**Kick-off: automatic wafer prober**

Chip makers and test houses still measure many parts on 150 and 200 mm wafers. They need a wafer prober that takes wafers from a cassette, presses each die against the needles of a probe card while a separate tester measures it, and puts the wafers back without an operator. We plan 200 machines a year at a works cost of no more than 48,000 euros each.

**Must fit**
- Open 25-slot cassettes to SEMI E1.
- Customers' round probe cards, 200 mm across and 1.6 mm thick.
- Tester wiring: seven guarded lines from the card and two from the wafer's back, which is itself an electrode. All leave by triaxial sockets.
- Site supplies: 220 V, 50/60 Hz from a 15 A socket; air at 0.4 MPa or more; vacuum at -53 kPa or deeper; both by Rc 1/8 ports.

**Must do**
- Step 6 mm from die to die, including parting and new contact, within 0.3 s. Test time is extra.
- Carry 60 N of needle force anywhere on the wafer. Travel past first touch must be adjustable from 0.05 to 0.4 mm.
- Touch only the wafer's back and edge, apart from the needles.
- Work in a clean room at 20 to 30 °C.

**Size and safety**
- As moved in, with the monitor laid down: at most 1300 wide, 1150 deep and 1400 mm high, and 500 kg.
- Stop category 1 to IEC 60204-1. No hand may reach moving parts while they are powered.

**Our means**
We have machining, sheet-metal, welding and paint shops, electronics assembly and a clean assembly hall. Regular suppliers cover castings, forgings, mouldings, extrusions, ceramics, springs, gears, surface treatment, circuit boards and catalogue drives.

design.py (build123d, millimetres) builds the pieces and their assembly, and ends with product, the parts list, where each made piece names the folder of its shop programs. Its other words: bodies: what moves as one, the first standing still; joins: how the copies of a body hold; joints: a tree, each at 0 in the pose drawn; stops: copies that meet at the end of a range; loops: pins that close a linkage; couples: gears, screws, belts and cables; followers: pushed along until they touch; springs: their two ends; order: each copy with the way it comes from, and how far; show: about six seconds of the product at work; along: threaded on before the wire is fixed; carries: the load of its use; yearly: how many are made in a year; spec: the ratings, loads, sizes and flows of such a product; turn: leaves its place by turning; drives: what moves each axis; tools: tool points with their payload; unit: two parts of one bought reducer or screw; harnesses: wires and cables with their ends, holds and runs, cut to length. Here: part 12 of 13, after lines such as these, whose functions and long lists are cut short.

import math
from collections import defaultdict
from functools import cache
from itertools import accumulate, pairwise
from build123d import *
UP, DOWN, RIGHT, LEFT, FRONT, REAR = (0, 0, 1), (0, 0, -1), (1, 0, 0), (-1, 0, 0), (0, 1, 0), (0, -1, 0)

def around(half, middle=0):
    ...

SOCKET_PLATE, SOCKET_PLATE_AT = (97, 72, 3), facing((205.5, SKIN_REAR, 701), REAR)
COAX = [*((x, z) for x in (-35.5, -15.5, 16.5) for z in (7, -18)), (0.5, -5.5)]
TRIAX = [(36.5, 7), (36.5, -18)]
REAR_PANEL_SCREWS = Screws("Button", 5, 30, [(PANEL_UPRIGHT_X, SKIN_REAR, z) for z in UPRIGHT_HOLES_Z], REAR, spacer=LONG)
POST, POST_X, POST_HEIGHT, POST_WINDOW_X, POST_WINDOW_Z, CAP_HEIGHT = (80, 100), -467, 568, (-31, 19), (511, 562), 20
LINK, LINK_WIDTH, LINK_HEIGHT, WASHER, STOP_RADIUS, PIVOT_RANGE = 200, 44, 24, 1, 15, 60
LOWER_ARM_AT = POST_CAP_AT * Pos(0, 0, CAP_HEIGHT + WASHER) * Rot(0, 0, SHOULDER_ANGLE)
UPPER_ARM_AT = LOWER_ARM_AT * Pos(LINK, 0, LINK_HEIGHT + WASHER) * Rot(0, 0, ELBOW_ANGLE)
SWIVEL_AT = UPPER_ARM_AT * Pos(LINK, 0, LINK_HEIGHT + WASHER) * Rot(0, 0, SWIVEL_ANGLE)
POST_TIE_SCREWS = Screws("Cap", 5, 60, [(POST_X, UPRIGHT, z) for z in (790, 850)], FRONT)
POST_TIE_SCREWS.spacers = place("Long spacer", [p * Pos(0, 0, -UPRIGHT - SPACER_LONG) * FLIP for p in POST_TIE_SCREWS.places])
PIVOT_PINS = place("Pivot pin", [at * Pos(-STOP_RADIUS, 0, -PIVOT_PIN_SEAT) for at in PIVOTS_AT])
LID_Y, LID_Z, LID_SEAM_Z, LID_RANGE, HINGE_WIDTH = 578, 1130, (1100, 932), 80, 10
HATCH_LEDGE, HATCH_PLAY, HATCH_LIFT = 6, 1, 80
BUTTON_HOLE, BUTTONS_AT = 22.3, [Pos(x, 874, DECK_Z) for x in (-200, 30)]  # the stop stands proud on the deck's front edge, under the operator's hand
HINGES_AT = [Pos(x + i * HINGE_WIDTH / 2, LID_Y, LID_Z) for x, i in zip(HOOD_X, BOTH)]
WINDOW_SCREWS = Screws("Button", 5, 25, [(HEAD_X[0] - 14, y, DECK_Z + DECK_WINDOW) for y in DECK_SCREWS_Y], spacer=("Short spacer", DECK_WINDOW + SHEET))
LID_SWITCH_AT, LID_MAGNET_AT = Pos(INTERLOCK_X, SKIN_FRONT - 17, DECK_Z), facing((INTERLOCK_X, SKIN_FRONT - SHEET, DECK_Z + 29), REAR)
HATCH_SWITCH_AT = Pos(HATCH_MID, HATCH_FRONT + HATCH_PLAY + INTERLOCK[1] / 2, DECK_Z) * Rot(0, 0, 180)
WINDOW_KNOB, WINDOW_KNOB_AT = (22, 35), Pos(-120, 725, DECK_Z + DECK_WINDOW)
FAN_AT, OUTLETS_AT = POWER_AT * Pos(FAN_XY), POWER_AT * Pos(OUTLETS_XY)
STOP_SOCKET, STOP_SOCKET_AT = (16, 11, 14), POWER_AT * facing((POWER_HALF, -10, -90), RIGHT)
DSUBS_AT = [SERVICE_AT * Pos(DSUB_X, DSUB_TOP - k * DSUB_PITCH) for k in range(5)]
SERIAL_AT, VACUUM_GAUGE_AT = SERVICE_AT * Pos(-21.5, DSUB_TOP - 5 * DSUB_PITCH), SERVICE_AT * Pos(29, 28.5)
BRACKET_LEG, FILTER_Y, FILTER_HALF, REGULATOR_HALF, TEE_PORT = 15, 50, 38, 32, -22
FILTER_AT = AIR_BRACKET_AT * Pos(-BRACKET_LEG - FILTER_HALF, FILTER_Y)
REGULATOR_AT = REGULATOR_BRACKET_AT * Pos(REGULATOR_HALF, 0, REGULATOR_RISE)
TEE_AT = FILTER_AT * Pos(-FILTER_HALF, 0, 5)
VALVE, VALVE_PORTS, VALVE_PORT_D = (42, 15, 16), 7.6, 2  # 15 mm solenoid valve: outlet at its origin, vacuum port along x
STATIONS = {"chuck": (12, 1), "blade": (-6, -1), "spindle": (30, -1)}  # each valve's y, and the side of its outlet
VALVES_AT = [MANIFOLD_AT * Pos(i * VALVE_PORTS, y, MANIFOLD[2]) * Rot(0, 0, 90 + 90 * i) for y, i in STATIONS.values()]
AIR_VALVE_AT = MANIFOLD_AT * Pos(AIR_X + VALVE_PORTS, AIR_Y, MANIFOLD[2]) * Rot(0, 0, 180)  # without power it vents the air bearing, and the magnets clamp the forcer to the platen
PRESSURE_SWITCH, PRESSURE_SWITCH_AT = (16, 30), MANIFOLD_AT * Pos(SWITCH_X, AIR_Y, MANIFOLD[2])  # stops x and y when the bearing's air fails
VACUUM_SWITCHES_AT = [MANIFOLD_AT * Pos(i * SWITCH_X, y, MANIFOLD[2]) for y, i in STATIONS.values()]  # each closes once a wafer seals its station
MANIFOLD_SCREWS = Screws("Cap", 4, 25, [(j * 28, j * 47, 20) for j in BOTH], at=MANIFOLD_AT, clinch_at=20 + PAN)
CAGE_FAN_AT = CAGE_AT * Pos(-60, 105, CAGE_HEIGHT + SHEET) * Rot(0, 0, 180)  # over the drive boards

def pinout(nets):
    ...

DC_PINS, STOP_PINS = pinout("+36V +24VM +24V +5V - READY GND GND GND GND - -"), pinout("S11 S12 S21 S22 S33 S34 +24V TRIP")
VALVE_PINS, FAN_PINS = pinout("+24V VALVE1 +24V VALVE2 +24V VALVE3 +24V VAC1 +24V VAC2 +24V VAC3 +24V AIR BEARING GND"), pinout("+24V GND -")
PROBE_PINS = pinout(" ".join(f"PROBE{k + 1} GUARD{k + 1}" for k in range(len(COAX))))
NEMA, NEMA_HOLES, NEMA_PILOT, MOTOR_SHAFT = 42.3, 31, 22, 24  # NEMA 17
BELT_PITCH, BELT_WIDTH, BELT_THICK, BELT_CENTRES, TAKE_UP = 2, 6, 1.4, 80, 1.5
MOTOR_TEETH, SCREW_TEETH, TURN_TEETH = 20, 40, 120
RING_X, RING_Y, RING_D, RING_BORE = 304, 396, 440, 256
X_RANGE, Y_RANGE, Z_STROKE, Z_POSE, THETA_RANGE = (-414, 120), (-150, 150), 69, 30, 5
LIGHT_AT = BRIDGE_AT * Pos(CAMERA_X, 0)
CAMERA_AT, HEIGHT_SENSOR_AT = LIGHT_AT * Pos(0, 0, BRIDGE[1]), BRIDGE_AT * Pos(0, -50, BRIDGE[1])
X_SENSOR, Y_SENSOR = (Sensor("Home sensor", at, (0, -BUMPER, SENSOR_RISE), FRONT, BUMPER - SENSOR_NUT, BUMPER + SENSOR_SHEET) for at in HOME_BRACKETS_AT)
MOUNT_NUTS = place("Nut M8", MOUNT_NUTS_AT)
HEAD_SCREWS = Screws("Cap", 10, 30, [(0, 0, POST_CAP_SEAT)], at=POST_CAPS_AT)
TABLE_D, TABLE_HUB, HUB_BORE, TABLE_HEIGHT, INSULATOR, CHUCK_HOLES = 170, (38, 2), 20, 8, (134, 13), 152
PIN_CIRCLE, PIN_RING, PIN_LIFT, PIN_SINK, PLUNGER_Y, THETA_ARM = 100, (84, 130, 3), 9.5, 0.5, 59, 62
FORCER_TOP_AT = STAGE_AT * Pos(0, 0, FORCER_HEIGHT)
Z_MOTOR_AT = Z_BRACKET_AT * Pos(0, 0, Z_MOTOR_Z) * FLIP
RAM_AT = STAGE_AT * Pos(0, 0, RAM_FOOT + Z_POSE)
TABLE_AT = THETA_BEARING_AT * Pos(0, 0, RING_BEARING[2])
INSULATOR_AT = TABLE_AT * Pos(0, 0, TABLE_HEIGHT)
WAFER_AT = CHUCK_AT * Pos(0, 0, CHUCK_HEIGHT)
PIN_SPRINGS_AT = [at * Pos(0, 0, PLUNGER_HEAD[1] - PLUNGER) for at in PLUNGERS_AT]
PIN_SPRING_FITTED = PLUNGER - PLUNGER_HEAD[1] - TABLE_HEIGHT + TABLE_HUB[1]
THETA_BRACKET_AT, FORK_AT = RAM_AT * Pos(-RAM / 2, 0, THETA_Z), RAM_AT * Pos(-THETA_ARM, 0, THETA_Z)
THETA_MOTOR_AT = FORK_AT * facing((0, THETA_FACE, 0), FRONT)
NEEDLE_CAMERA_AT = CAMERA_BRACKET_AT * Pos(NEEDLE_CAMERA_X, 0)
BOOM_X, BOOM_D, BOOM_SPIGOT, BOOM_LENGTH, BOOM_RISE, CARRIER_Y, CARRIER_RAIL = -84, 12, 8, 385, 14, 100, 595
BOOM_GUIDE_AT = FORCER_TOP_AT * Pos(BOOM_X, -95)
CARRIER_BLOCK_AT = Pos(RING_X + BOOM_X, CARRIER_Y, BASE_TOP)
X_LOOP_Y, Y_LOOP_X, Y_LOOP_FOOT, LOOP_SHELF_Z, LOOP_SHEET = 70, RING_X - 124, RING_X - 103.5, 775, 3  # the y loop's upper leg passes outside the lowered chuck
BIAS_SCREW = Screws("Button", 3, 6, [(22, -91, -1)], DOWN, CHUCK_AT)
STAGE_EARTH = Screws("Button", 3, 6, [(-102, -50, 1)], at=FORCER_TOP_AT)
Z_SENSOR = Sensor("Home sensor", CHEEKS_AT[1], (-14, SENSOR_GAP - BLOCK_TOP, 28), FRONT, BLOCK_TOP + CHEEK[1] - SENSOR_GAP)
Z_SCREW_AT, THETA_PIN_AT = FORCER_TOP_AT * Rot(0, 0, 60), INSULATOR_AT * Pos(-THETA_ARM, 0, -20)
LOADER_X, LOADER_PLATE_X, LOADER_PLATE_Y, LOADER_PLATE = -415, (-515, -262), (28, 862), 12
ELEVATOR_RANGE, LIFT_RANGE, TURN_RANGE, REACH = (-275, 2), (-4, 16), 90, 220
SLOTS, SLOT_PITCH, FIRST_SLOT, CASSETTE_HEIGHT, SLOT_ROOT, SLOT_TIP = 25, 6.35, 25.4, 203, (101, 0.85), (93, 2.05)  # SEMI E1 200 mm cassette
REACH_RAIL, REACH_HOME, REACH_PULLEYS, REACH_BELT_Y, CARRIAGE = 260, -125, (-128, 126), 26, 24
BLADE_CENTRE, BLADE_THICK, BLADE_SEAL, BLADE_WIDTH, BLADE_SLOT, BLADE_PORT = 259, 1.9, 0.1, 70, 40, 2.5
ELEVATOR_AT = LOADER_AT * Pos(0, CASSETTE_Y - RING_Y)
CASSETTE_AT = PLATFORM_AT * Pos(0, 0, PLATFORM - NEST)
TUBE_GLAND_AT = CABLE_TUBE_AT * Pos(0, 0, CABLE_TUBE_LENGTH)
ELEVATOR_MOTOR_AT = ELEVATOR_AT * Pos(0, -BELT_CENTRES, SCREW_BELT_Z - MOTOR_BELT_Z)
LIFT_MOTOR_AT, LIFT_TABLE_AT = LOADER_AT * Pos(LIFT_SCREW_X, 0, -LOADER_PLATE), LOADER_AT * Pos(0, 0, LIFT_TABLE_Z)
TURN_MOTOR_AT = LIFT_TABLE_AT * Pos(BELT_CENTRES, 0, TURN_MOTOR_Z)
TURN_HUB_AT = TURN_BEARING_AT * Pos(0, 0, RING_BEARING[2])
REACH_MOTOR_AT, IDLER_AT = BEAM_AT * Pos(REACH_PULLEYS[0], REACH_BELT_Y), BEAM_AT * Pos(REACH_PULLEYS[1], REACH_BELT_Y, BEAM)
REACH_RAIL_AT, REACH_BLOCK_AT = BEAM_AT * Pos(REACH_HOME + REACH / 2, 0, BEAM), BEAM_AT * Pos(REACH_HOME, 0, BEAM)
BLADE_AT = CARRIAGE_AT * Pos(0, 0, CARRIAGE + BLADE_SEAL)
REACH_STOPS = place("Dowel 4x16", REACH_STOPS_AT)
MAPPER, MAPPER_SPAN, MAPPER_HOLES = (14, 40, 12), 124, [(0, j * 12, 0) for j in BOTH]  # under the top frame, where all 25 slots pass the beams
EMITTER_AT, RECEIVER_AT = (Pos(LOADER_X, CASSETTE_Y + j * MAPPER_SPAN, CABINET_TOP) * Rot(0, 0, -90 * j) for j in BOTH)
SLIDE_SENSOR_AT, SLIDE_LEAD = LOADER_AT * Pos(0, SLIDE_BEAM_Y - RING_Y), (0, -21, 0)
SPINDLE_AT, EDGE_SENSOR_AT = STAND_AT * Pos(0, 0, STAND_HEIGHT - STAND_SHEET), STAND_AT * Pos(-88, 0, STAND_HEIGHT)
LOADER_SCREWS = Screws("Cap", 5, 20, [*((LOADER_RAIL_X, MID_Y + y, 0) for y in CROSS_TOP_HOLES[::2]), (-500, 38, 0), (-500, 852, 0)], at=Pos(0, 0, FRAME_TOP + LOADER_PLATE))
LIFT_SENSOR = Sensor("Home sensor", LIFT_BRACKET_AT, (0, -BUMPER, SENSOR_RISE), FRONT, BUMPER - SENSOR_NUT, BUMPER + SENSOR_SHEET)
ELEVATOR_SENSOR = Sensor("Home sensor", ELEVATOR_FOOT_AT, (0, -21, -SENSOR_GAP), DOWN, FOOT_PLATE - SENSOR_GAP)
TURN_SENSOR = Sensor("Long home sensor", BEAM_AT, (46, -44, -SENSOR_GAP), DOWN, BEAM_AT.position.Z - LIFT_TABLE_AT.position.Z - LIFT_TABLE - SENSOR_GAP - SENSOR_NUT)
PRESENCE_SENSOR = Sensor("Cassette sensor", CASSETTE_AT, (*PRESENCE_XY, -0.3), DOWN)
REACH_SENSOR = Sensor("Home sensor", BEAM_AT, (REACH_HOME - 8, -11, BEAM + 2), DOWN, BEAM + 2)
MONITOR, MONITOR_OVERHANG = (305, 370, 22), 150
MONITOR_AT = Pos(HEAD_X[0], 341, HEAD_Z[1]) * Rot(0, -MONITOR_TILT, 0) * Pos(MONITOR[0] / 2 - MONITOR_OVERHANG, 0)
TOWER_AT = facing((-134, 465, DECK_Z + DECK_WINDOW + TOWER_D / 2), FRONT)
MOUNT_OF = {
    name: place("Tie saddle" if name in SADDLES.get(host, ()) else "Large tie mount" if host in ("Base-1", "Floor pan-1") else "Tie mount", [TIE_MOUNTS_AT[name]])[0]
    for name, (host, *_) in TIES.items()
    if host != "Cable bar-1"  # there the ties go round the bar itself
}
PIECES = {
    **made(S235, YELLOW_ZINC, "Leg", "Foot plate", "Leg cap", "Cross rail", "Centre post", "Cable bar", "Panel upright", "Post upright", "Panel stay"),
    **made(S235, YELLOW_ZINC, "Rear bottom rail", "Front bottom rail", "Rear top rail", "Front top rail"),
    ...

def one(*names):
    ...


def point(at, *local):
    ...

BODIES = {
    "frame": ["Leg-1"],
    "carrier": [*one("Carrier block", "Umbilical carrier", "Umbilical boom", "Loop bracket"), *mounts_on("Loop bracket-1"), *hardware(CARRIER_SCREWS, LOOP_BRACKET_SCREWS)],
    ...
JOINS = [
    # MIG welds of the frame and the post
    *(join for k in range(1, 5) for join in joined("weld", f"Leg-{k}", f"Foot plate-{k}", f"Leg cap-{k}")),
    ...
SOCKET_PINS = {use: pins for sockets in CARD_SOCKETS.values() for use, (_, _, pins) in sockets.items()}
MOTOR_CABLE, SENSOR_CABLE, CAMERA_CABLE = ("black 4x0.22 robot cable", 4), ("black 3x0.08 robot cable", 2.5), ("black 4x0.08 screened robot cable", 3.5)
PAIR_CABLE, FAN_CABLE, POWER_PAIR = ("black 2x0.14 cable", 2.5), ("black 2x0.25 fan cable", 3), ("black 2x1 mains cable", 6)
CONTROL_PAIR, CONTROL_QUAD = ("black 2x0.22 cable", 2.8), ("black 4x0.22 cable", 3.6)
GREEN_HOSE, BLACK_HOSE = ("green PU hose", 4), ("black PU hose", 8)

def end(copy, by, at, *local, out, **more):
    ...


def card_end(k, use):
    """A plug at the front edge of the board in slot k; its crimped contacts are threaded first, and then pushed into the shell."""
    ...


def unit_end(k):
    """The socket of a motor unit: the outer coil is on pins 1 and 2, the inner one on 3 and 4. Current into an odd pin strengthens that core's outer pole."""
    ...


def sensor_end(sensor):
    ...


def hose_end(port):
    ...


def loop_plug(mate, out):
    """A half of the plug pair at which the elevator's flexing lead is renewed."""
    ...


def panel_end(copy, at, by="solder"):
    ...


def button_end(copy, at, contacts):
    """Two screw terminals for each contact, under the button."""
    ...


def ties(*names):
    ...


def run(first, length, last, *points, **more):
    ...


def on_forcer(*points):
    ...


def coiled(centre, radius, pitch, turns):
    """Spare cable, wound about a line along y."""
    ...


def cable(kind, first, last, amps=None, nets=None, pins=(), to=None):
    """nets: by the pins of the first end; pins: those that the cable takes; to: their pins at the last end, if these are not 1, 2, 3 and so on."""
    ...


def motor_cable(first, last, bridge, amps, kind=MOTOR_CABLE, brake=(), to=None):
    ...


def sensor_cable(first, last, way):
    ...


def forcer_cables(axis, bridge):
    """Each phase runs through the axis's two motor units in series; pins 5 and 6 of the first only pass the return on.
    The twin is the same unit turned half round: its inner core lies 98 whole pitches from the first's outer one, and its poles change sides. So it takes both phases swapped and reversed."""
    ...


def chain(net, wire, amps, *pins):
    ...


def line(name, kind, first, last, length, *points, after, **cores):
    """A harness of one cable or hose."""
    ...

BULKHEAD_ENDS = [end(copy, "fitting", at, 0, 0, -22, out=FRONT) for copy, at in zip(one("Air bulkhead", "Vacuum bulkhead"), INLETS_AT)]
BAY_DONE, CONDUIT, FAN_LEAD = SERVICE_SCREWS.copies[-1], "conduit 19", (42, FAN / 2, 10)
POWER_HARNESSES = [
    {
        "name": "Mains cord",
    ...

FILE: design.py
AIR_HARNESSES = [
    line(
        "Air supply", BLACK_HOSE, BULKHEAD_ENDS[0], end("Filter body-1", "fitting", FILTER_AT, 0, 34, -8, out=FRONT), 660,
        (122, 55, 408), (118, 100, 345), (135, 125, 262), (172, 135, 235), (213, 140, 263), (250, 140, 316), (297, 142, 345), (340, 150, 333), (380, 165, 297), (420, 165, 270),
        after=BAY_DONE,
    ),
    {
        "name": "Filtered air",
        "after": BAY_DONE,
        "ends": {"filter": end("Gauge tee-1", "fitting", TEE_AT, TEE_PORT, 9, 0, out=FRONT), "regulator": end("Bearing regulator-1", "fitting", REGULATOR_AT, 20, 18, 0, out=FRONT)},
        "holds": ties("floor rear"),
        "runs": [run("filter", 275, "floor rear", (388, 118, 278), (378, 165, 205), (345, 175, 155)), run("floor rear", 250, "regulator", (221, 142, 143), (161, 135, 146), (118, 122, 180))],
        "cables": [cable(BLACK_HOSE, "filter", "regulator")],
    },
    line(
        "Bearing air", ("green PU hose", 6), end("Bearing regulator-1", "fitting", REGULATOR_AT, 8, 0, 20, out=UP), hose_end("air"), 295,
        (92, 64, 275), (82, 92, 305), (73, 112, 270), (72, 97, 200), (72, 100, 165),
        after=BAY_DONE,
    ),
    line(
        "Vacuum supply", ("white PU hose", 6), BULKHEAD_ENDS[1], hose_end("vacuum"), 435,
        (130, 28, 355), (138, 28, 302), (144, 22, 221), (135, 20, 162), (107, 20, 141), (78, 25, 148), (63, 58, 150), (76, 96, 146),
        after=BAY_DONE,
    ),
    line(
        "Vacuum gauge line", GREEN_HOSE, end("Vacuum gauge-1", "fitting", VACUUM_GAUGE_AT, 0, 0, -34, out=FRONT), hose_end("gauge"), 465,
        (115, 40, 465), (98, 45, 350), (55, 55, 290), (30, 95, 220), (6, 145, 160),
        after=BAY_DONE,
    ),
]

HARNESSES = [
    *POWER_HARNESSES,
    *AIR_HARNESSES,
    {
        "name": "Valves",
        "after": MANIFOLD_SCREWS.copies[-1],
        "ends": {
            "backplane": {"board": "Backplane-1", "ref": "J9"},
            **{name: end(f"Solenoid valve-{k + 1}", "JST PH 2", VALVES_AT[k], VALVE[0] - 10, 0, VALVE[2] + 4, out=UP, keyed="a sleeve with the valve's number") for k, name in enumerate(STATIONS)},
            **{f"{name} switch": end(f"Vacuum switch-{k + 1}", "lead", VACUUM_SWITCHES_AT[k], 0, 0, PRESSURE_SWITCH[1], out=UP) for k, name in enumerate(STATIONS)},
            "air switch": end("Pressure switch-1", "lead", PRESSURE_SWITCH_AT, 0, 0, PRESSURE_SWITCH[1], out=UP),
            "air": end("Air valve-1", "JST PH 2", AIR_VALVE_AT, VALVE[0] - 10, 0, VALVE[2] + 4, out=UP, keyed="a sleeve with the valve's number"),
        },
        "holds": {**ties("cage left"), "fork": {"at": [110, 270, 246], "along": [-0.5, -1, 0]}},
        "runs": [
            run("backplane", 200, "cage left", (335, 300, 228), (280, 300, 242), (235, 330, 242), cover="sleeve"),
            run("cage left", 122, "fork", (160, 328, 244), (128, 300, 246), cover="sleeve"),
            run("fork", 120, "chuck", (72, 222, 235)),
            run("fork", 125, "blade", (106, 205, 235)),
            run("fork", 90, "spindle", (106, 236, 228)),
            run("fork", 95, "chuck switch", (104, 220, 230)),
            run("fork", 130, "blade switch", (72, 205, 235)),
            run("fork", 100, "spindle switch", (72, 235, 230)),
            run("fork", 145, "air switch", (102, 180, 238)),
            run("fork", 170, "air", (85, 225, 250), (52, 178, 235)),
        ],
        "cables": [
            cable(CONTROL_PAIR, "backplane", name, 0.07, VALVE_PINS, (2 * k + 1, 2 * k + 2))
            for k, name in enumerate((*STATIONS, *(f"{name} switch" for name in (*STATIONS, "air")), "air"))
        ],
    },
    {
        "name": "Cage fan lead",
        "after": MOUNT_OF["cage top"],
        "ends": {"fan": end("Fan frame-2", "lead", CAGE_FAN_AT, *FAN_LEAD, out=REAR), "backplane": {"board": "Backplane-1", "ref": "J10"}},
        "holds": ties("cage top"),
        "runs": [run("fan", 135, "cage top", (235, 352, 422), (270, 336, 395)), run("cage top", 120, "backplane", (279, 326, 305), (276, 320, 278))],
        "cables": [cable(FAN_CABLE, "backplane", "fan", 0.25, FAN_PINS, (1, 2))],
    },
    line(
        "Tester cable", ("grey 25x0.14 screened data cable", 9), panel_end("Bus socket-1", DSUBS_AT[3], "lead"), card_end(5, "handshake"), 1000,
        (70, 60, 405), (95, 160, 350), (175, 200, 338), (256, 200, 338), (298, 205, 375), (312, 260, 432), (355, 400, 425), (398, 550, 432), (407, 630, 385),
        after=BAY_DONE, amps=0.02,  # the socket's own lead, wired pin for pin
    ),
    {
        "name": "Ports",
        "after": MOUNT_NUTS[-1],
        "ends": {
            "serial": card_end(5, "serial"),
            "bus": card_end(5, "bus"),
            **{f"port {k}": panel_end(f"Tester plug-{k}", DSUBS_AT[k - 1]) for k in (1, 2, 3)},
            "port 4": panel_end("Serial socket-1", SERIAL_AT),
            "bus port": panel_end("Bus socket-2", DSUBS_AT[4], "lead"),
        },
        "holds": ties("bar ports", "bar bend", "rib middle", "rib rear"),
        "runs": [
            run("serial", 450, "bar ports", (408, 650, 235), (412, 680, 360), (385, 664, 485), cover="braid"),
            run("bus", 375, "bar ports", (408, 640, 290), (408, 668, 390), (380, 660, 488)),
            run("bar ports", 145, "bar bend", cover="braid"),
            run("bar bend", 270, "rib middle", (75, 630, 510), (36, 560, 516), cover="braid"),
            run("rib middle", 250, "rib rear", cover="braid"),
            run("rib rear", 260, "port 1", (62, 70, 499)),
            run("rib rear", 265, "port 2", (62, 60, 476)),
            run("rib rear", 275, "port 3", (62, 60, 452)),
            run("rib rear", 305, "port 4", (50, 130, 440), (72, 50, 372)),
            run("rib rear", 300, "bus port", (42, 130, 460), (62, 50, 398)),
        ],
        "cables": [
            *(cable(("black 3x0.14 screened cable", 4), "serial", f"port {k}", 0.02, SOCKET_PINS["serial"], (2 * k - 1, 2 * k, 8 + k), (2, 3, 7 if k < 4 else 5)) for k in range(1, 5)),  # RS-232
            cable(("black 25x0.08 screened data cable", 8), "bus", "bus port", 0.05),  # the socket's own lead, wired pin for pin
        ],
    },
    {
        "name": "Umbilical",
        "after": MOUNT_NUTS[-1],
        "ends": {
            "xy drive": card_end(0, "motors"),
            "z drive": card_end(1, "motors"),
            "z sense": card_end(1, "sensors"),
            "vision": card_end(4, "stage"),
            "air valve": hose_end("bearing"),
            "chuck valve": hose_end("chuck"),
            **{name: end(f"Triax socket-{k + 1}", "solder", SOCKET_PLATE_AT, *TRIAX[k], SOCKET_PLATE[2] - 10, out=FRONT) for k, name in enumerate(("force", "sense"))},
            "x motor": unit_end(3),
            "x twin": unit_end(1),
            "y motor": unit_end(4),
            "y twin": unit_end(2),
            "z motor": end("Stepper-1", "JST PH 4", Z_MOTOR_AT, 5, NEMA / 2, -30, out=REAR),
            "z home": sensor_end(Z_SENSOR),
            "theta motor": end("Theta motor-1", "JST PH 8", THETA_MOTOR_AT, 0, 0, -42, out=REAR),
            "camera": end("Needle camera-1", "JST GH 4", NEEDLE_CAMERA_AT, 0, -14.5, 12, out=REAR),
            "bearing": hose_end("forcer inlet"),
            "chuck": hose_end("chuck inlet"),
            "bias": end(BIAS_SCREW.copies[0], "ring M3", BIAS_SCREW.places[0], 0, 0, -1, out=REAR, row=list(DOWN)),
            "earth": end(STAGE_EARTH.copies[0], "ring M3", STAGE_EARTH.places[0], 0, 0, -1, out=FRONT, row=list(UP)),
        },
        "holds": ties(
            "base rib", "floor left", "floor right", "base rear", "base in", "base middle", "base out",
            "carrier in", "carrier bend", "carrier out", "forcer in", "forcer corner", "forcer rear", "forcer right", "forcer edge", "forcer side",
        ),
        "runs": [
            run("xy drive", 502, "base rib", (212, 620, 370), (260, 550, 450), (385, 400, 510), cover="braid"),
            run("z drive", 482, "base rib", (250, 620, 370), (290, 550, 450), (390, 400, 510), cover="braid"),
            run("z sense", 632, "base rib", (250, 630, 260), (266, 630, 400), (305, 550, 465), (392, 400, 510), cover="braid"),
            run("vision", 452, "base rib", (368, 620, 370), (374, 550, 460), (398, 400, 510)),
            run("base rib", 408, "base in", (415, 160, 525), (420, 102, 590), (400, 85, 625), (350, 72, 612), cover="braid"),
            run("air valve", 100, "floor left"),
            run("chuck valve", 80, "floor left"),
            run("floor left", 126, "floor right", cover="sleeve"),
            run("floor right", 760, "base in", (450, 190, 170), (498, 135, 290), (500, 110, 440), (440, 100, 530), (424, 94, 590), (402, 80, 628), (350, 70, 612)),
            run("force", 180, "base rear", (246, 20, 700), (268, 28, 625)),
            run("sense", 150, "base rear", (246, 15, 675), (270, 25, 620)),
            run("base rear", 130, "base in", (345, 28, 606), (355, 50, 608), (335, 68, 608)),
            run("base in", 140, "base middle", cover="braid"),
            run("base middle", 145, "base out", cover="braid"),
            run("base out", 595, "carrier in", (-90, X_LOOP_Y, 612), (-158, X_LOOP_Y, 700), (-80, X_LOOP_Y, 785), cover="braid"),
            run("carrier in", 92, "carrier bend", cover="braid"),
            run("carrier bend", 229, "carrier out", cover="braid"),
            run("carrier out", 445, "forcer in", (Y_LOOP_X, 510, 784), ((Y_LOOP_X + Y_LOOP_FOOT) / 2, 570, 722), (Y_LOOP_FOOT, 510, 662), cover="braid"),
            run("forcer in", 65, "earth"),
            run("forcer in", 125, "forcer corner", *on_forcer((-100, -10, 24), (-82, -28, 31), (-58, -42, 20)), cover="braid"),
            run("forcer in", 165, "y twin", *on_forcer((-96, -4, 30), (-72, 10, 48), (-68, 46, 56), (-72, 67, 38))),
            run("forcer corner", 130, "x motor", *on_forcer((-52, -96, 22), (-58, -100, 50), (-67, -78, 52))),
            run("forcer corner", 235, "theta motor", *on_forcer((-50, -120, 22), (-48, -150, 65), (-58, -120, 110))),
            run("forcer corner", 60, "forcer rear", *on_forcer((-42, -95, 11)), cover="braid"),
            run("forcer rear", 120, "bearing", *on_forcer((10, -110, 16), (20, -135, 17), (20, -152, 0))),
            run("forcer rear", 260, "chuck", *on_forcer((40, -118, 50), (32, -155, 125), (5, -150, 168))),
            run("forcer rear", 250, "bias", *on_forcer((48, -118, 50), (44, -152, 120), (25, -140, 160))),
            run("forcer rear", 60, "z home", *on_forcer((5, -104, 18), (14, -93, 27))),
            run("forcer rear", 62, "forcer right", cover="braid"),
            run("forcer right", 120, "y motor", *on_forcer((70, -103, 20), (76, -92, 50), (72, -70, 42))),
            run("forcer right", 140, "z motor", *on_forcer((80, -100, 14), (96, -75, 35), (88, -48, 54))),
            run("forcer right", 230, "camera", *on_forcer((95, -105, 22), (124, -95, 72), (124, -55, 125))),
            run("forcer right", 100, "forcer edge", *on_forcer((90, -94, 7))),
            run("forcer edge", 106, "forcer side", *on_forcer((107, 0, 7))),
            run("forcer side", 125, "x twin", *on_forcer((102, 82, 20), (86, 84, 50), (69, 73, 38))),
        ],
        "wires": chain("GND", "0.5 mm2 green flex", 0, "xy drive.8", "earth.1"),  # bonds the floating stage
        "cables": [
            *forcer_cables("x", 1), *forcer_cables("y", 2),
            motor_cable("z drive", "z motor", 1, 1.7), motor_cable("z drive", "theta motor", 2, 0.7, ("black 4x0.14 robot cable", 3.5)), sensor_cable("z sense", "z home", 1),
            cable(("black 4x0.08 robot cable", 2.8), "z sense", "theta motor", 0.05, SOCKET_PINS["sensors"], (2, 6, 10, 11), range(5, 9)),
            cable(CAMERA_CABLE, "vision", "camera", 0.15, SOCKET_PINS["stage"], range(1, 5)),
            *(cable(("black flex triaxial coax", 2.4), name, "bias", 0.5) for name in ("force", "sense")),  # guard and screen run up to the lug, and end open there
            cable(GREEN_HOSE, "air valve", "bearing"), cable(GREEN_HOSE, "chuck valve", "chuck"),
        ],
    },
    {
        "name": "Bridge",
        "after": MOUNT_NUTS[-1],
        "ends": {
            "xy sense": card_end(0, "sensors"),
            "vision": card_end(4, "bridge"),
            "x home": sensor_end(X_SENSOR),
            "y home": sensor_end(Y_SENSOR),
            "camera": end("Alignment camera-1", "JST GH 4", CAMERA_AT, 0, 142, 17, out=FRONT),
            "light": end("Ring light-1", "lead", LIGHT_AT, -26, 0, -3.5, out=LEFT),
            "height": end("Height sensor-1", "lead", HEIGHT_SENSOR_AT, 0, 0, 8, out=UP),
        },
        "holds": ties("bar bridge", "rib front", "base front", "base corner", "bridge leg", "bridge front", "bridge between", "bridge middle"),
        "runs": [
            run("xy sense", 455, "bar bridge", (208, 660, 235), (225, 722, 380), (212, 712, 490), cover="braid"),
            run("vision", 510, "bar bridge", (362, 660, 232), (310, 722, 380), (230, 712, 495), cover="braid"),
            run("bar bridge", 142, "rib front", cover="braid"),
            run("rib front", 338, "base front", (-110, 770, 525), (-170, 780, 575), (-150, 785, 615), cover="braid"),
            run("base front", 130, "y home", (-115, 775, 622), (-114, 730, 638)),
            run("base front", 210, "base corner", (-130, 765, 612), (-215, 735, 604)),
            run("base corner", 170, "x home", (-262, 640, 615), (-285, 590, 635)),
            run("base front", 150, "bridge leg", (-55, 775, 630), cover="braid"),
            run("bridge leg", 225, "bridge front", (-47, 752, 815), (-47, 705, 855), cover="braid"),
            run("bridge front", 150, "camera", (-42, 612, 868), (-10, 590, 878), (16, 572, 883)),
            run("bridge front", 105, "bridge between", cover="braid"),
            run("bridge between", 105, "bridge middle", cover="braid"),
            run("bridge middle", 92, "light", (-54, 412, 852), (-48, 398, 844)),
            run("bridge middle", 140, "height", (-45, 380, 866), (-30, 352, 888), (-14, 346, 889)),
        ],
        "cables": [
            sensor_cable("xy sense", "x home", 1), sensor_cable("xy sense", "y home", 2),
            cable(CAMERA_CABLE, "vision", "camera", 0.15, SOCKET_PINS["bridge"], range(1, 5)),
            cable(PAIR_CABLE, "vision", "light", 0.1, SOCKET_PINS["bridge"], (5, 6)),
            cable(("black 3x0.08 screened cable", 2.5), "vision", "height", 0.03, SOCKET_PINS["bridge"], (9, 10, 11)),
        ],
    },
    {
        "name": "Loader",
        "after": LOADER_SCREWS.copies[-1],
        "ends": {
            "lift drive": card_end(2, "motors"),
            "arm drive": card_end(3, "motors"),
            "lift sense": card_end(2, "sensors"),
            "arm sense": card_end(3, "sensors"),
            "protrusion": end("Protrusion sensor-1", "JST GH 3", SLIDE_SENSOR_AT, *SLIDE_LEAD, out=DOWN),
            "blade valve": hose_end("blade"),
            "spindle valve": hose_end("spindle"),
            "elevator": end("Elevator motor-1", "JST PH 6", ELEVATOR_MOTOR_AT, NEMA / 2, 0, -39, out=RIGHT),
            "lift": end("Lift motor-1", "JST PH 4", LIFT_MOTOR_AT, 0, NEMA / 2, -30, out=FRONT),
            "turn": end("Stepper-2", "JST PH 4", TURN_MOTOR_AT, 0, -NEMA / 2, -30, out=REAR),
            "reach": end("Stepper-3", "JST PH 4", REACH_MOTOR_AT, NEMA / 2, -14, -9, out=RIGHT, fitted_in_place=True),
            "spindle": end("Spindle motor-1", "JST PH 4", SPINDLE_AT, 0, NEMA / 2, -30, out=FRONT),
            **{f"{name} home": sensor_end(sensor) for name, sensor in (("elevator", ELEVATOR_SENSOR), ("lift", LIFT_SENSOR), ("turn", TURN_SENSOR), ("reach", REACH_SENSOR))},
            "cassette": loop_plug("Cassette sensor.plug", REAR),
            "edge": end("Edge sensor-1", "JST GH 3", EDGE_SENSOR_AT, -33, 10, 8, out=FRONT),
            "blade": hose_end("blade inlet"),
            "union": end("Spindle motor-1", "fitting", SPINDLE_AT, 0, 0, -66, out=DOWN),
        },
        "holds": {
            **ties("loader rail", "rail corner", "loader plate", "plate right", "plate left", "plate top", "beam", "beam hose"),
            **ties("bar right", "bar middle", "bar left", "floor hoses", "floor front", "floor middle", "floor loader", "floor elevator"),
        },
        "runs": [
            run("lift drive", 315, "bar right", (284, 640, 350), (250, 680, 450), cover="braid"),
            run("arm drive", 340, "bar right", (322, 640, 350), (270, 684, 452), cover="braid"),
            run("lift sense", 425, "bar right", (284, 650, 240), (268, 690, 360), (230, 690, 455), cover="braid"),
            run("arm sense", 450, "bar right", (322, 650, 240), (295, 695, 370), (240, 692, 458), cover="braid"),
            *(run(f"bar {a}", 145, f"bar {b}", cover="braid") for a, b in pairwise(("right", "middle", "left"))),
            run("bar left", 185, "loader rail", cover="braid"),
            run("blade valve", 240, "floor hoses", (-6, 212, 150), (-14, 290, 145)),
            run("spindle valve", 197, "floor hoses", (1, 246, 150), (-5, 305, 145)),
            run("floor hoses", 615, "loader rail", (-20, 510, 180), (-110, 585, 400), (-200, 598, 495), cover="ties"),
            run("lift sense", 300, "floor front", (270, 640, 185), (180, 690, 148)),
            run("floor front", 125, "floor middle"),
            run("floor middle", 125, "floor loader"),
            run("floor loader", 130, "floor elevator"),
            run("floor elevator", 145, "elevator home", (-385, 720, 143), (-412, 728, 152)),
            run("loader rail", 150, "elevator", (-330, 620, 514), (-360, 664, 536)),
            run("loader rail", 182, "protrusion", (-370, 610, 512), (-412, 624, 540), (LOADER_X, 625.5, 565)),
            run("loader rail", 115, "rail corner", (-320, 608, 518), (-322, 640, 548)),
            run("rail corner", 45, "cassette"),
            run("loader rail", 240, "plate left", (-370, 598, 522), (-450, 580, 555)),
            run("plate left", 135, "lift"),
            run("loader rail", 205, "lift home", (-370, 590, 520), (-412, 545, 531)),
            run("loader rail", 195, "plate right", (-340, 565, 525), cover="braid"),
            run("plate right", 140, "loader plate", cover="braid"),
            run("loader plate", 285, "turn", (-358, 258, 575), (-352, 255, 640), (-337, 320, 686)),
            run("loader plate", 272, "turn home", (-362, 258, 575), (-364, 262, 630), (-368, 335, 660)),
            run("loader plate", 165, "plate top", (-368, 262, 566), (-385, 228, 592), cover="braid"),
            run("plate top", 235, "spindle", (-398, 150, 620), (-410, 200, 700), (-415, 190, 744)),
            run("plate top", 150, "union", (-405, 140, 625)),
            run("plate top", 305, "edge", (-430, 155, 610), (-515, 185, 730), (-535, 175, 785)),
            run("loader rail", 615, "beam", (-370, 540, 480), (-410, 430, 470), (LOADER_X, RING_Y, 540), (LOADER_X, RING_Y, 640), (LOADER_X + 2, RING_Y, 728), (LOADER_X - 16, RING_Y, 747), cover="braid"),
            run("beam", 56, "reach"),
            run("beam", 115, "reach home", (-500, 388, 736), (-520, 384, 714), (-542, 384, 712)),
            run("beam", 95, "beam hose", (-495, 390, 745), (-503, 372, 749), (-490, 365, 760)),
            run("beam hose", 240, "blade", (-435, 345, 768), (-455, 300, 778), (-515, 300, 786)),
        ],
        "cables": [
            motor_cable("lift drive", "elevator", 1, 2, ("black 6x0.22 cable", 4.6), (7, 15)), motor_cable("lift drive", "lift", 2, 1.7),
            motor_cable("arm drive", "turn", 1, 1.7), motor_cable("arm drive", "reach", 2, 1.7), motor_cable("arm drive", "spindle", 3, 1.5),
            sensor_cable("lift sense", "elevator home", 1), sensor_cable("lift sense", "lift home", 2), sensor_cable("lift sense", "cassette", 3),
            sensor_cable("arm sense", "turn home", 1), sensor_cable("arm sense", "reach home", 2), sensor_cable("arm sense", "protrusion", 3), sensor_cable("arm sense", "edge", 4),
            cable(("blue PU hose", 4), "blade valve", "blade"), cable(("blue PU hose", 4), "spindle valve", "union"),
        ],
    },
    {
        "name": "Cassette sensor",
        "after": LOADER_SCREWS.copies[-1],
        "ends": {"plug": loop_plug("Loader.cassette", FRONT), "sensor": sensor_end(PRESENCE_SENSOR)},
        "holds": {**ties("rail loop"), "tube": {"by": "Tube gland-1", "at": point(TUBE_GLAND_AT, 0, 0, 5), "along": list(DOWN)}},
        "runs": [
            run("plug", 78, "rail loop", (-316, 785, 553)),
            run("rail loop", 465, "tube", (-316, 800, 330), (-348, 786, 288), (-380, 772, 330)),
            run("tube", 386, "sensor"),
        ],
        "cables": [cable(SENSOR_CABLE, "plug", "sensor", 0.1, pinout("+24VF GND SENSE3"), (1, 2, 3))],
    },
    {
        "name": "Deck",
        "after": WINDOW_SCREWS.copies[-1],
        "ends": {
            "cage": card_end(6, "mapping"),
            "module": end("Stop socket-1", "Micro-Fit 2x4", STOP_SOCKET_AT, 0, 0, 2, out=RIGHT, row=list(UP)),
            "stop": button_end("Stop contacts-1", BUTTONS_AT[0], (-7, 0, 7)),
            "start": button_end("Start contacts-1", BUTTONS_AT[1], (0,)),
            **{
                name: end(f"Lid switch-{k}", "JST PH 4", at, 0, -6, 0, out=DOWN, keyed="the length of its branch")
                for k, (name, at) in enumerate((("lid", LID_SWITCH_AT), ("hatch", HATCH_SWITCH_AT)), 1)
            },
            "emitter": end("Mapping emitter-1", "JST GH 2", EMITTER_AT, 0, -MAPPER[1] / 2, -MAPPER[2] / 2, out=RIGHT),
            "receiver": end("Mapping receiver-1", "JST GH 4", RECEIVER_AT, 0, MAPPER[1] / 2, -MAPPER[2] / 2, out=RIGHT),
        },
        "holds": ties("bar panel", "stop rear", "stop front", "edge right", "edge middle", "edge head", "edge start", "edge hatch", "edge left", "top front", "top middle", "top bar"),
        "runs": [
            run("cage", 440, "bar panel", (460, 635, 240), (480, 655, 340), (490, 678, 465), cover="braid"),
            run("bar panel", 510, "edge right", (400, 720, 505), (412, 768, 535), (420, 780, 590), (418, 835, 720), (410, 851, 845), cover="braid"),
            run("module", 390, "stop rear", (-8, 135, 275), (-15, 200, 420), (-20, 265, 515), cover="braid"),
            run("stop rear", 300, "stop front", (-35, 370, 524), (-135, 505, 522), cover="braid"),
            run("stop front", 590, "edge hatch", (-158, 650, 530), (-174, 755, 545), (-178, 786, 590), (-185, 840, 720), (-188, 851, 845), cover="braid"),
            *(run(f"edge {a}", length, f"edge {b}", cover="braid") for (a, b), length in zip(pairwise(("right", "middle", "head", "start", "hatch", "left")), (142, 142, 172, 72, 87))),
            run("edge start", 210, "start", (-40, 851, 850), (-5, 860, 795), (26, 874, 800)),
            run("edge left", 195, "stop", (-214, 845, 845), (-212, 840, 800), (-202, 866, 785)),
            run("edge hatch", 155, "hatch", (-126, 852, 852), (-112, 858, 826), (-94, 868, 836)),
            run("edge left", 165, "lid", (-265, 856, 852), (-287, 866, 828), (-306, 876, 838)),
            run("edge left", 165, "receiver", (-300, 862, 870), (-350, 874, 868)),
            run("edge left", 80, "top front", (-256, 838, 869)),
            run("top front", 110, "top middle"),
            run("top middle", 100, "top bar", (-270, 640, 870)),
            run("top bar", 80, "emitter"),
        ],
        "cables": [  # the safety relay's two loops lead through stop button, hatch and lid
            cable(CONTROL_QUAD, "module", "stop", 0.1, STOP_PINS, (1, 3, 7, 8), (1, 3, 5, 6)),
            *(cable(CONTROL_PAIR, a, b, 0.05, pinout(f"- {a}1 - {a}2".upper()), (2, 4), (1, 3)) for a, b in pairwise(("stop", "hatch", "lid"))),
            cable(CONTROL_PAIR, "module", "lid", 0.05, STOP_PINS, (2, 4), (2, 4)),
            cable(CONTROL_PAIR, "module", "start", 0.05, STOP_PINS, (5, 6)),
            cable(("black 4x0.08 cable", 2.8), "cage", "receiver", 0.03, SOCKET_PINS["mapping"], range(3, 7)),
            cable(PAIR_CABLE, "cage", "emitter", 0.03, SOCKET_PINS["mapping"], (1, 2)),
        ],
    },
    {
        "name": "Probe leads",
        "after": REAR_PANEL_SCREWS.copies[-1],
        "ends": {
            "card": {"board": "Probe card-1", "ref": "J2", "fitted_in_place": True},
            **{f"coax {k}": end(f"Coax socket-{k}", "solder", SOCKET_PLATE_AT, *xy, SOCKET_PLATE[2] - 10, out=FRONT) for k, xy in enumerate(COAX, 1)},
        },
        "holds": {**ties("sockets"), "channel": {**ties("channel")["channel"], "after": HEAD_SCREWS.copies[-1]}},
        "runs": [
            run("card", 175, "channel", (RING_X, 292, 881), (RING_X, 200, 883), cover="sleeve"),
            run("channel", 272, "sockets", (300, 70, 885), (250, 30, 838), (208, -10, 808), cover="sleeve"),
            *(run("sockets", length, f"coax {k + 1}", point(SOCKET_PLATE_AT, 0.8 * COAX[k][0], COAX[k][1] + 14, -38)) for k, length in enumerate((120, 140, 115, 135, 115, 135, 122))),
        ],
        "cables": [cable(("black 2x0.05 coax", 1.4), "card", f"coax {k}", 0.1, PROBE_PINS, (2 * k - 1, 2 * k)) for k in range(1, len(COAX) + 1)],
    },
    {
        "name": "Console",
        "ends": {
            "cage": {**card_end(6, "console"), "after": POST_TIE_SCREWS.copies[-1]},
            "monitor": end("Monitor-1", "lead", MONITOR_AT, -MONITOR[0] / 2, -120, 11, out=LEFT),
            "tower": end("Tower base-1", "lead", TOWER_AT, out=REAR),
        },
        "holds": ties("console right", "console middle", "console left", "post cap", "post side", "hem", "deck"),
        "runs": [
            run("cage", 430, "console right", (445, 630, 380), (415, 590, 470), (330, 490, 512), cover="ties"),
            run("console right", 415, "console middle", (150, 455, 505), (30, 410, 495), cover="ties"),
            run("console middle", 250, "console left", (-200, 230, 508), cover="ties"),
            run("console left", 980, "post cap", (-380, 70, 492), (-450, -15, 485), (POST_X, -72, 540), (POST_X, -75, 610), (-485, -50, 1050), (-492, -66, 1106)),
            run("post cap", 268, "post side", (-440, -164, 1100), (-402, -180, 1050), (-402, -155, 980), cover=CONDUIT),
            run("post side", 168, "hem", (-392, -70, 898), (-340, -46, 889), cover=CONDUIT),
            run("hem", 200, "deck", (-229, -39, 899), (-184, -2, 919), cover=CONDUIT),
            run("deck", 480, "monitor", (-160, 125, 935), (-190, 150, 965), (-235, 135, 965), (-240, 95, 935), (-210, 110, 910), (-185, 190, 908), (-130, 220, 910)),
            run(
                "deck", 1420, "tower", (-168, 160, 916), (-192, 270, 918), *coiled((-141, 320, 948), 42, -26, 2.2),
                (-108, 205, 984), (-82, 125, 962), (-88, 88, 950), (-116, 80, 941), (-134, 115, 938), (-134, 200, 938),
            ),
        ],
        "cables": [
            cable(("black 12x0.14 screened monitor cable", 7), "cage", "monitor", 1, SOCKET_PINS["console"], (*range(1, 7), *range(9, 15))),
            cable(("black 3x0.5 control cable", 6), "cage", "tower", 0.2, SOCKET_PINS["console"], (7, 8, 15)),
        ],
    },
]


# Motion


def joint(name, kind, on, moves, at, axis=UP, span=None, **more):
    return {"name": name, "type": kind, "on": on, "moves": moves, "at": point(at), "axis": list(axis), **({"range": list(span)} if span else {}), **more}


def stops(name, span, low, high):
    return [{"joint": name, "at": limit, "between": pair} for limit, pair in zip(span, (low, high))]


def drive(name, by, rated, peak, speed, **more):
    return {"joint": name, "by": by, "rated": rated, "peak": peak, "speed": speed, **more}


Z_RANGE, PIN_RANGE = (-Z_POSE, Z_STROKE - Z_POSE), (0, INSULATOR[1] - PIN_RING[2])
Z_LEAD, ELEVATOR_LEAD, LIFT_LEAD = 2, 4, 2
FIRST_SLOT_DROP = BLADE_AT.position.Z + BLADE_THICK + 2.5 - CASSETTE_AT.position.Z - FIRST_SLOT
BLADE_HOME = REACH_HOME + BLADE_CENTRE
TRANSFER_X = LOADER_X + BLADE_HOME + REACH - RING_X
TRANSFER_LIFT = WAFER_AT.position.Z + Z_RANGE[0] + PIN_LIFT - BLADE_AT.position.Z - BLADE_THICK
CONTACT = Z_RANGE[1] - 0.5

product = {
    "name": "Automatic 200 mm wafer prober",
    "yearly": 200,
    "pieces": PIECES,
    "bodies": BODIES,
    "joins": JOINS,

    "joints": [
        joint("x axis", "slide", "frame", "carrier", CARRIER_BLOCK_AT, RIGHT, X_RANGE),
        joint("y axis", "slide", "carrier", "forcer", BOOM_GUIDE_AT * Pos(0, 0, BOOM_RISE), FRONT, Y_RANGE),
        joint("z axis", "slide", "forcer", "ram", RAM_AT, UP, Z_RANGE),
        joint("z screw", "hinge", "forcer", "z screw", FORCER_TOP_AT),
        joint("z motor", "hinge", "forcer", "z motor", Z_MOTOR_AT),
        joint("theta", "hinge", "ram", "chuck", TABLE_AT, UP, around(THETA_RANGE)),
        joint("theta rod", "slide", "ram", "theta rod", FORK_AT, FRONT, around(5.5)),
        joint("lift pins", "slide", "chuck", "pins", INSULATOR_AT, UP, PIN_RANGE),
        joint(  # it lies loose on the pins, until the blade draws it off and swings it about the arm's axis; vacuum holds it on chuck and blade
            "wafer", "turn-slide", "pins", "wafer", WAFER_AT * Pos(-BLADE_HOME, 0), LEFT,
            about=list(UP), range={"slide": [0, REACH], "turn": list(around(TURN_RANGE))}, loose=True,
        ),
        joint("elevator", "slide", "frame", "elevator", ELEVATOR_AT, UP, ELEVATOR_RANGE),
        joint("elevator screw", "hinge", "frame", "elevator screw", ELEVATOR_AT),
        joint("elevator motor", "hinge", "frame", "elevator motor", ELEVATOR_MOTOR_AT),
        joint("arm lift", "slide", "frame", "lift table", LIFT_TABLE_AT, UP, LIFT_RANGE),
        joint("lift screw", "hinge", "frame", "lift screw", LIFT_MOTOR_AT),
        joint("arm turn", "hinge", "lift table", "beam", TURN_HUB_AT, UP, around(TURN_RANGE)),
        joint("turn motor", "hinge", "lift table", "turn motor", TURN_MOTOR_AT),
        joint("arm reach", "slide", "beam", "blade", REACH_BLOCK_AT, RIGHT, (0, REACH)),
        joint("reach motor", "hinge", "beam", "reach motor", REACH_MOTOR_AT),
        joint("idler", "hinge", "beam", "idler", IDLER_AT),
        joint("prealigner", "hinge", "frame", "spindle", SPINDLE_AT),
        joint("fan", "hinge", "frame", "fan", FAN_AT, REAR),
        joint("cage fan", "hinge", "frame", "cage fan", CAGE_FAN_AT),
        joint("lid", "hinge", "frame", "lid", HINGES_AT[1], RIGHT, (0, LID_RANGE), holds_by=["Hinge body-2", "Hinge leaf-2"]),
        joint("hatch", "slide", "frame", "hatch", WINDOW_KNOB_AT, UP, (0, HATCH_LIFT), loose=True),
        joint("shoulder", "hinge", "frame", "lower arm", LOWER_ARM_AT, UP, around(PIVOT_RANGE), holds_by=["Friction washer-1", "Lower arm-1"]),
        joint("elbow", "hinge", "lower arm", "upper arm", UPPER_ARM_AT, UP, around(PIVOT_RANGE), holds_by=["Friction washer-2", "Upper arm-1"]),
        joint("swivel", "hinge", "upper arm", "trays", SWIVEL_AT, UP, around(PIVOT_RANGE), holds_by=["Friction washer-3", "Swivel-1"]),
    ],
    "stops": [
        *stops("x axis", X_RANGE, ["Forcer-1", "Short bumper-1"], ["Forcer-1", "Short bumper-2"]),
        *stops("y axis", Y_RANGE, ["Forcer-1", "Long bumper-1"], ["Forcer-1", "Long bumper-2"]),
        *stops("z axis", Z_RANGE, ["Z stop pin-1", "Z cheek-1"], ["Z stop pin-1", "Z cheek-1"]),
        *stops("lift pins", PIN_RANGE, ["Pin ring-1", "Theta table-1"], ["Pin ring-1", "Chuck-1"]),
        *stops("elevator", ELEVATOR_RANGE, ["Elevator yoke-1", "Elevator foot-1"], ["Elevator yoke-1", "Ball bushing-1"]),
        *stops("arm lift", LIFT_RANGE, ["Stop collar-1", "Ball bushing-3"], ["Stop collar-2", "Loader plate-1"]),
        *stops("arm reach", (0, REACH), ["Reach block-1", REACH_STOPS[0]], ["Reach block-1", REACH_STOPS[1]]),
        *stops("lid", (0, LID_RANGE), ["Hinge leaf-2", "Hinge body-2"], ["Hinge leaf-2", "Hinge body-2"]),
        *(
            stop
            for name, pin, part in zip(("shoulder", "elbow", "swivel"), PIVOT_PINS, one("Lower arm", "Upper arm", "Swivel"))
            for stop in stops(name, around(PIVOT_RANGE), [part, pin], [part, pin])
        ),
    ],
    "loops": [{"type": "slot", "between": ["theta rod", "chuck"], "at": point(THETA_PIN_AT, 0, 0, 4), "axis": list(UP), "along": list(RIGHT)}],
    "followers": [{"joint": "lift pins", "between": ["Plunger-1", "Z cheek-1"], "toward": -1}],
    "springs": [{"copy": f"Pin spring-{k}", "from": ["chuck", point(at, 0, 0, PIN_SPRING_FITTED)], "to": ["pins", point(at)]} for k, at in enumerate(PIN_SPRINGS_AT, 1)],
    "couples": [
        {"follows": "z screw", "drive": "z axis", "ratio": -360 / Z_LEAD, "between": ["Z screw-1", "Z nut-1"], "unit": True},
        {"follows": "z motor", "drive": "z screw", "between": ["Motor pulley-1", "Screw pulley-1"], "belt": "Screw belt-1"},
        {"follows": "elevator screw", "drive": "elevator", "ratio": -360 / ELEVATOR_LEAD, "between": ["Elevator screw-1", "Elevator nut-1"], "unit": True},
        {"follows": "elevator motor", "drive": "elevator screw", "between": ["Motor pulley-4", "Screw pulley-2"], "belt": "Screw belt-2"},
        {"follows": "lift screw", "drive": "arm lift", "ratio": -360 / LIFT_LEAD, "between": ["Lift screw-1", "Lift nut-1"], "unit": True},
        {"follows": "turn motor", "drive": "arm turn", "between": ["Motor pulley-2", "Turn pulley-1"], "belt": "Turn belt-1"},
        {"follows": "reach motor", "drive": "arm reach", "ratio": 360 / (MOTOR_TEETH * BELT_PITCH), "between": ["Motor pulley-3", "Arm carriage-1"], "belt": "Reach belt-1"},
        {"follows": "idler", "drive": "reach motor", "between": ["Idler pulley-1", "Motor pulley-3"], "belt": "Reach belt-1"},
    ],
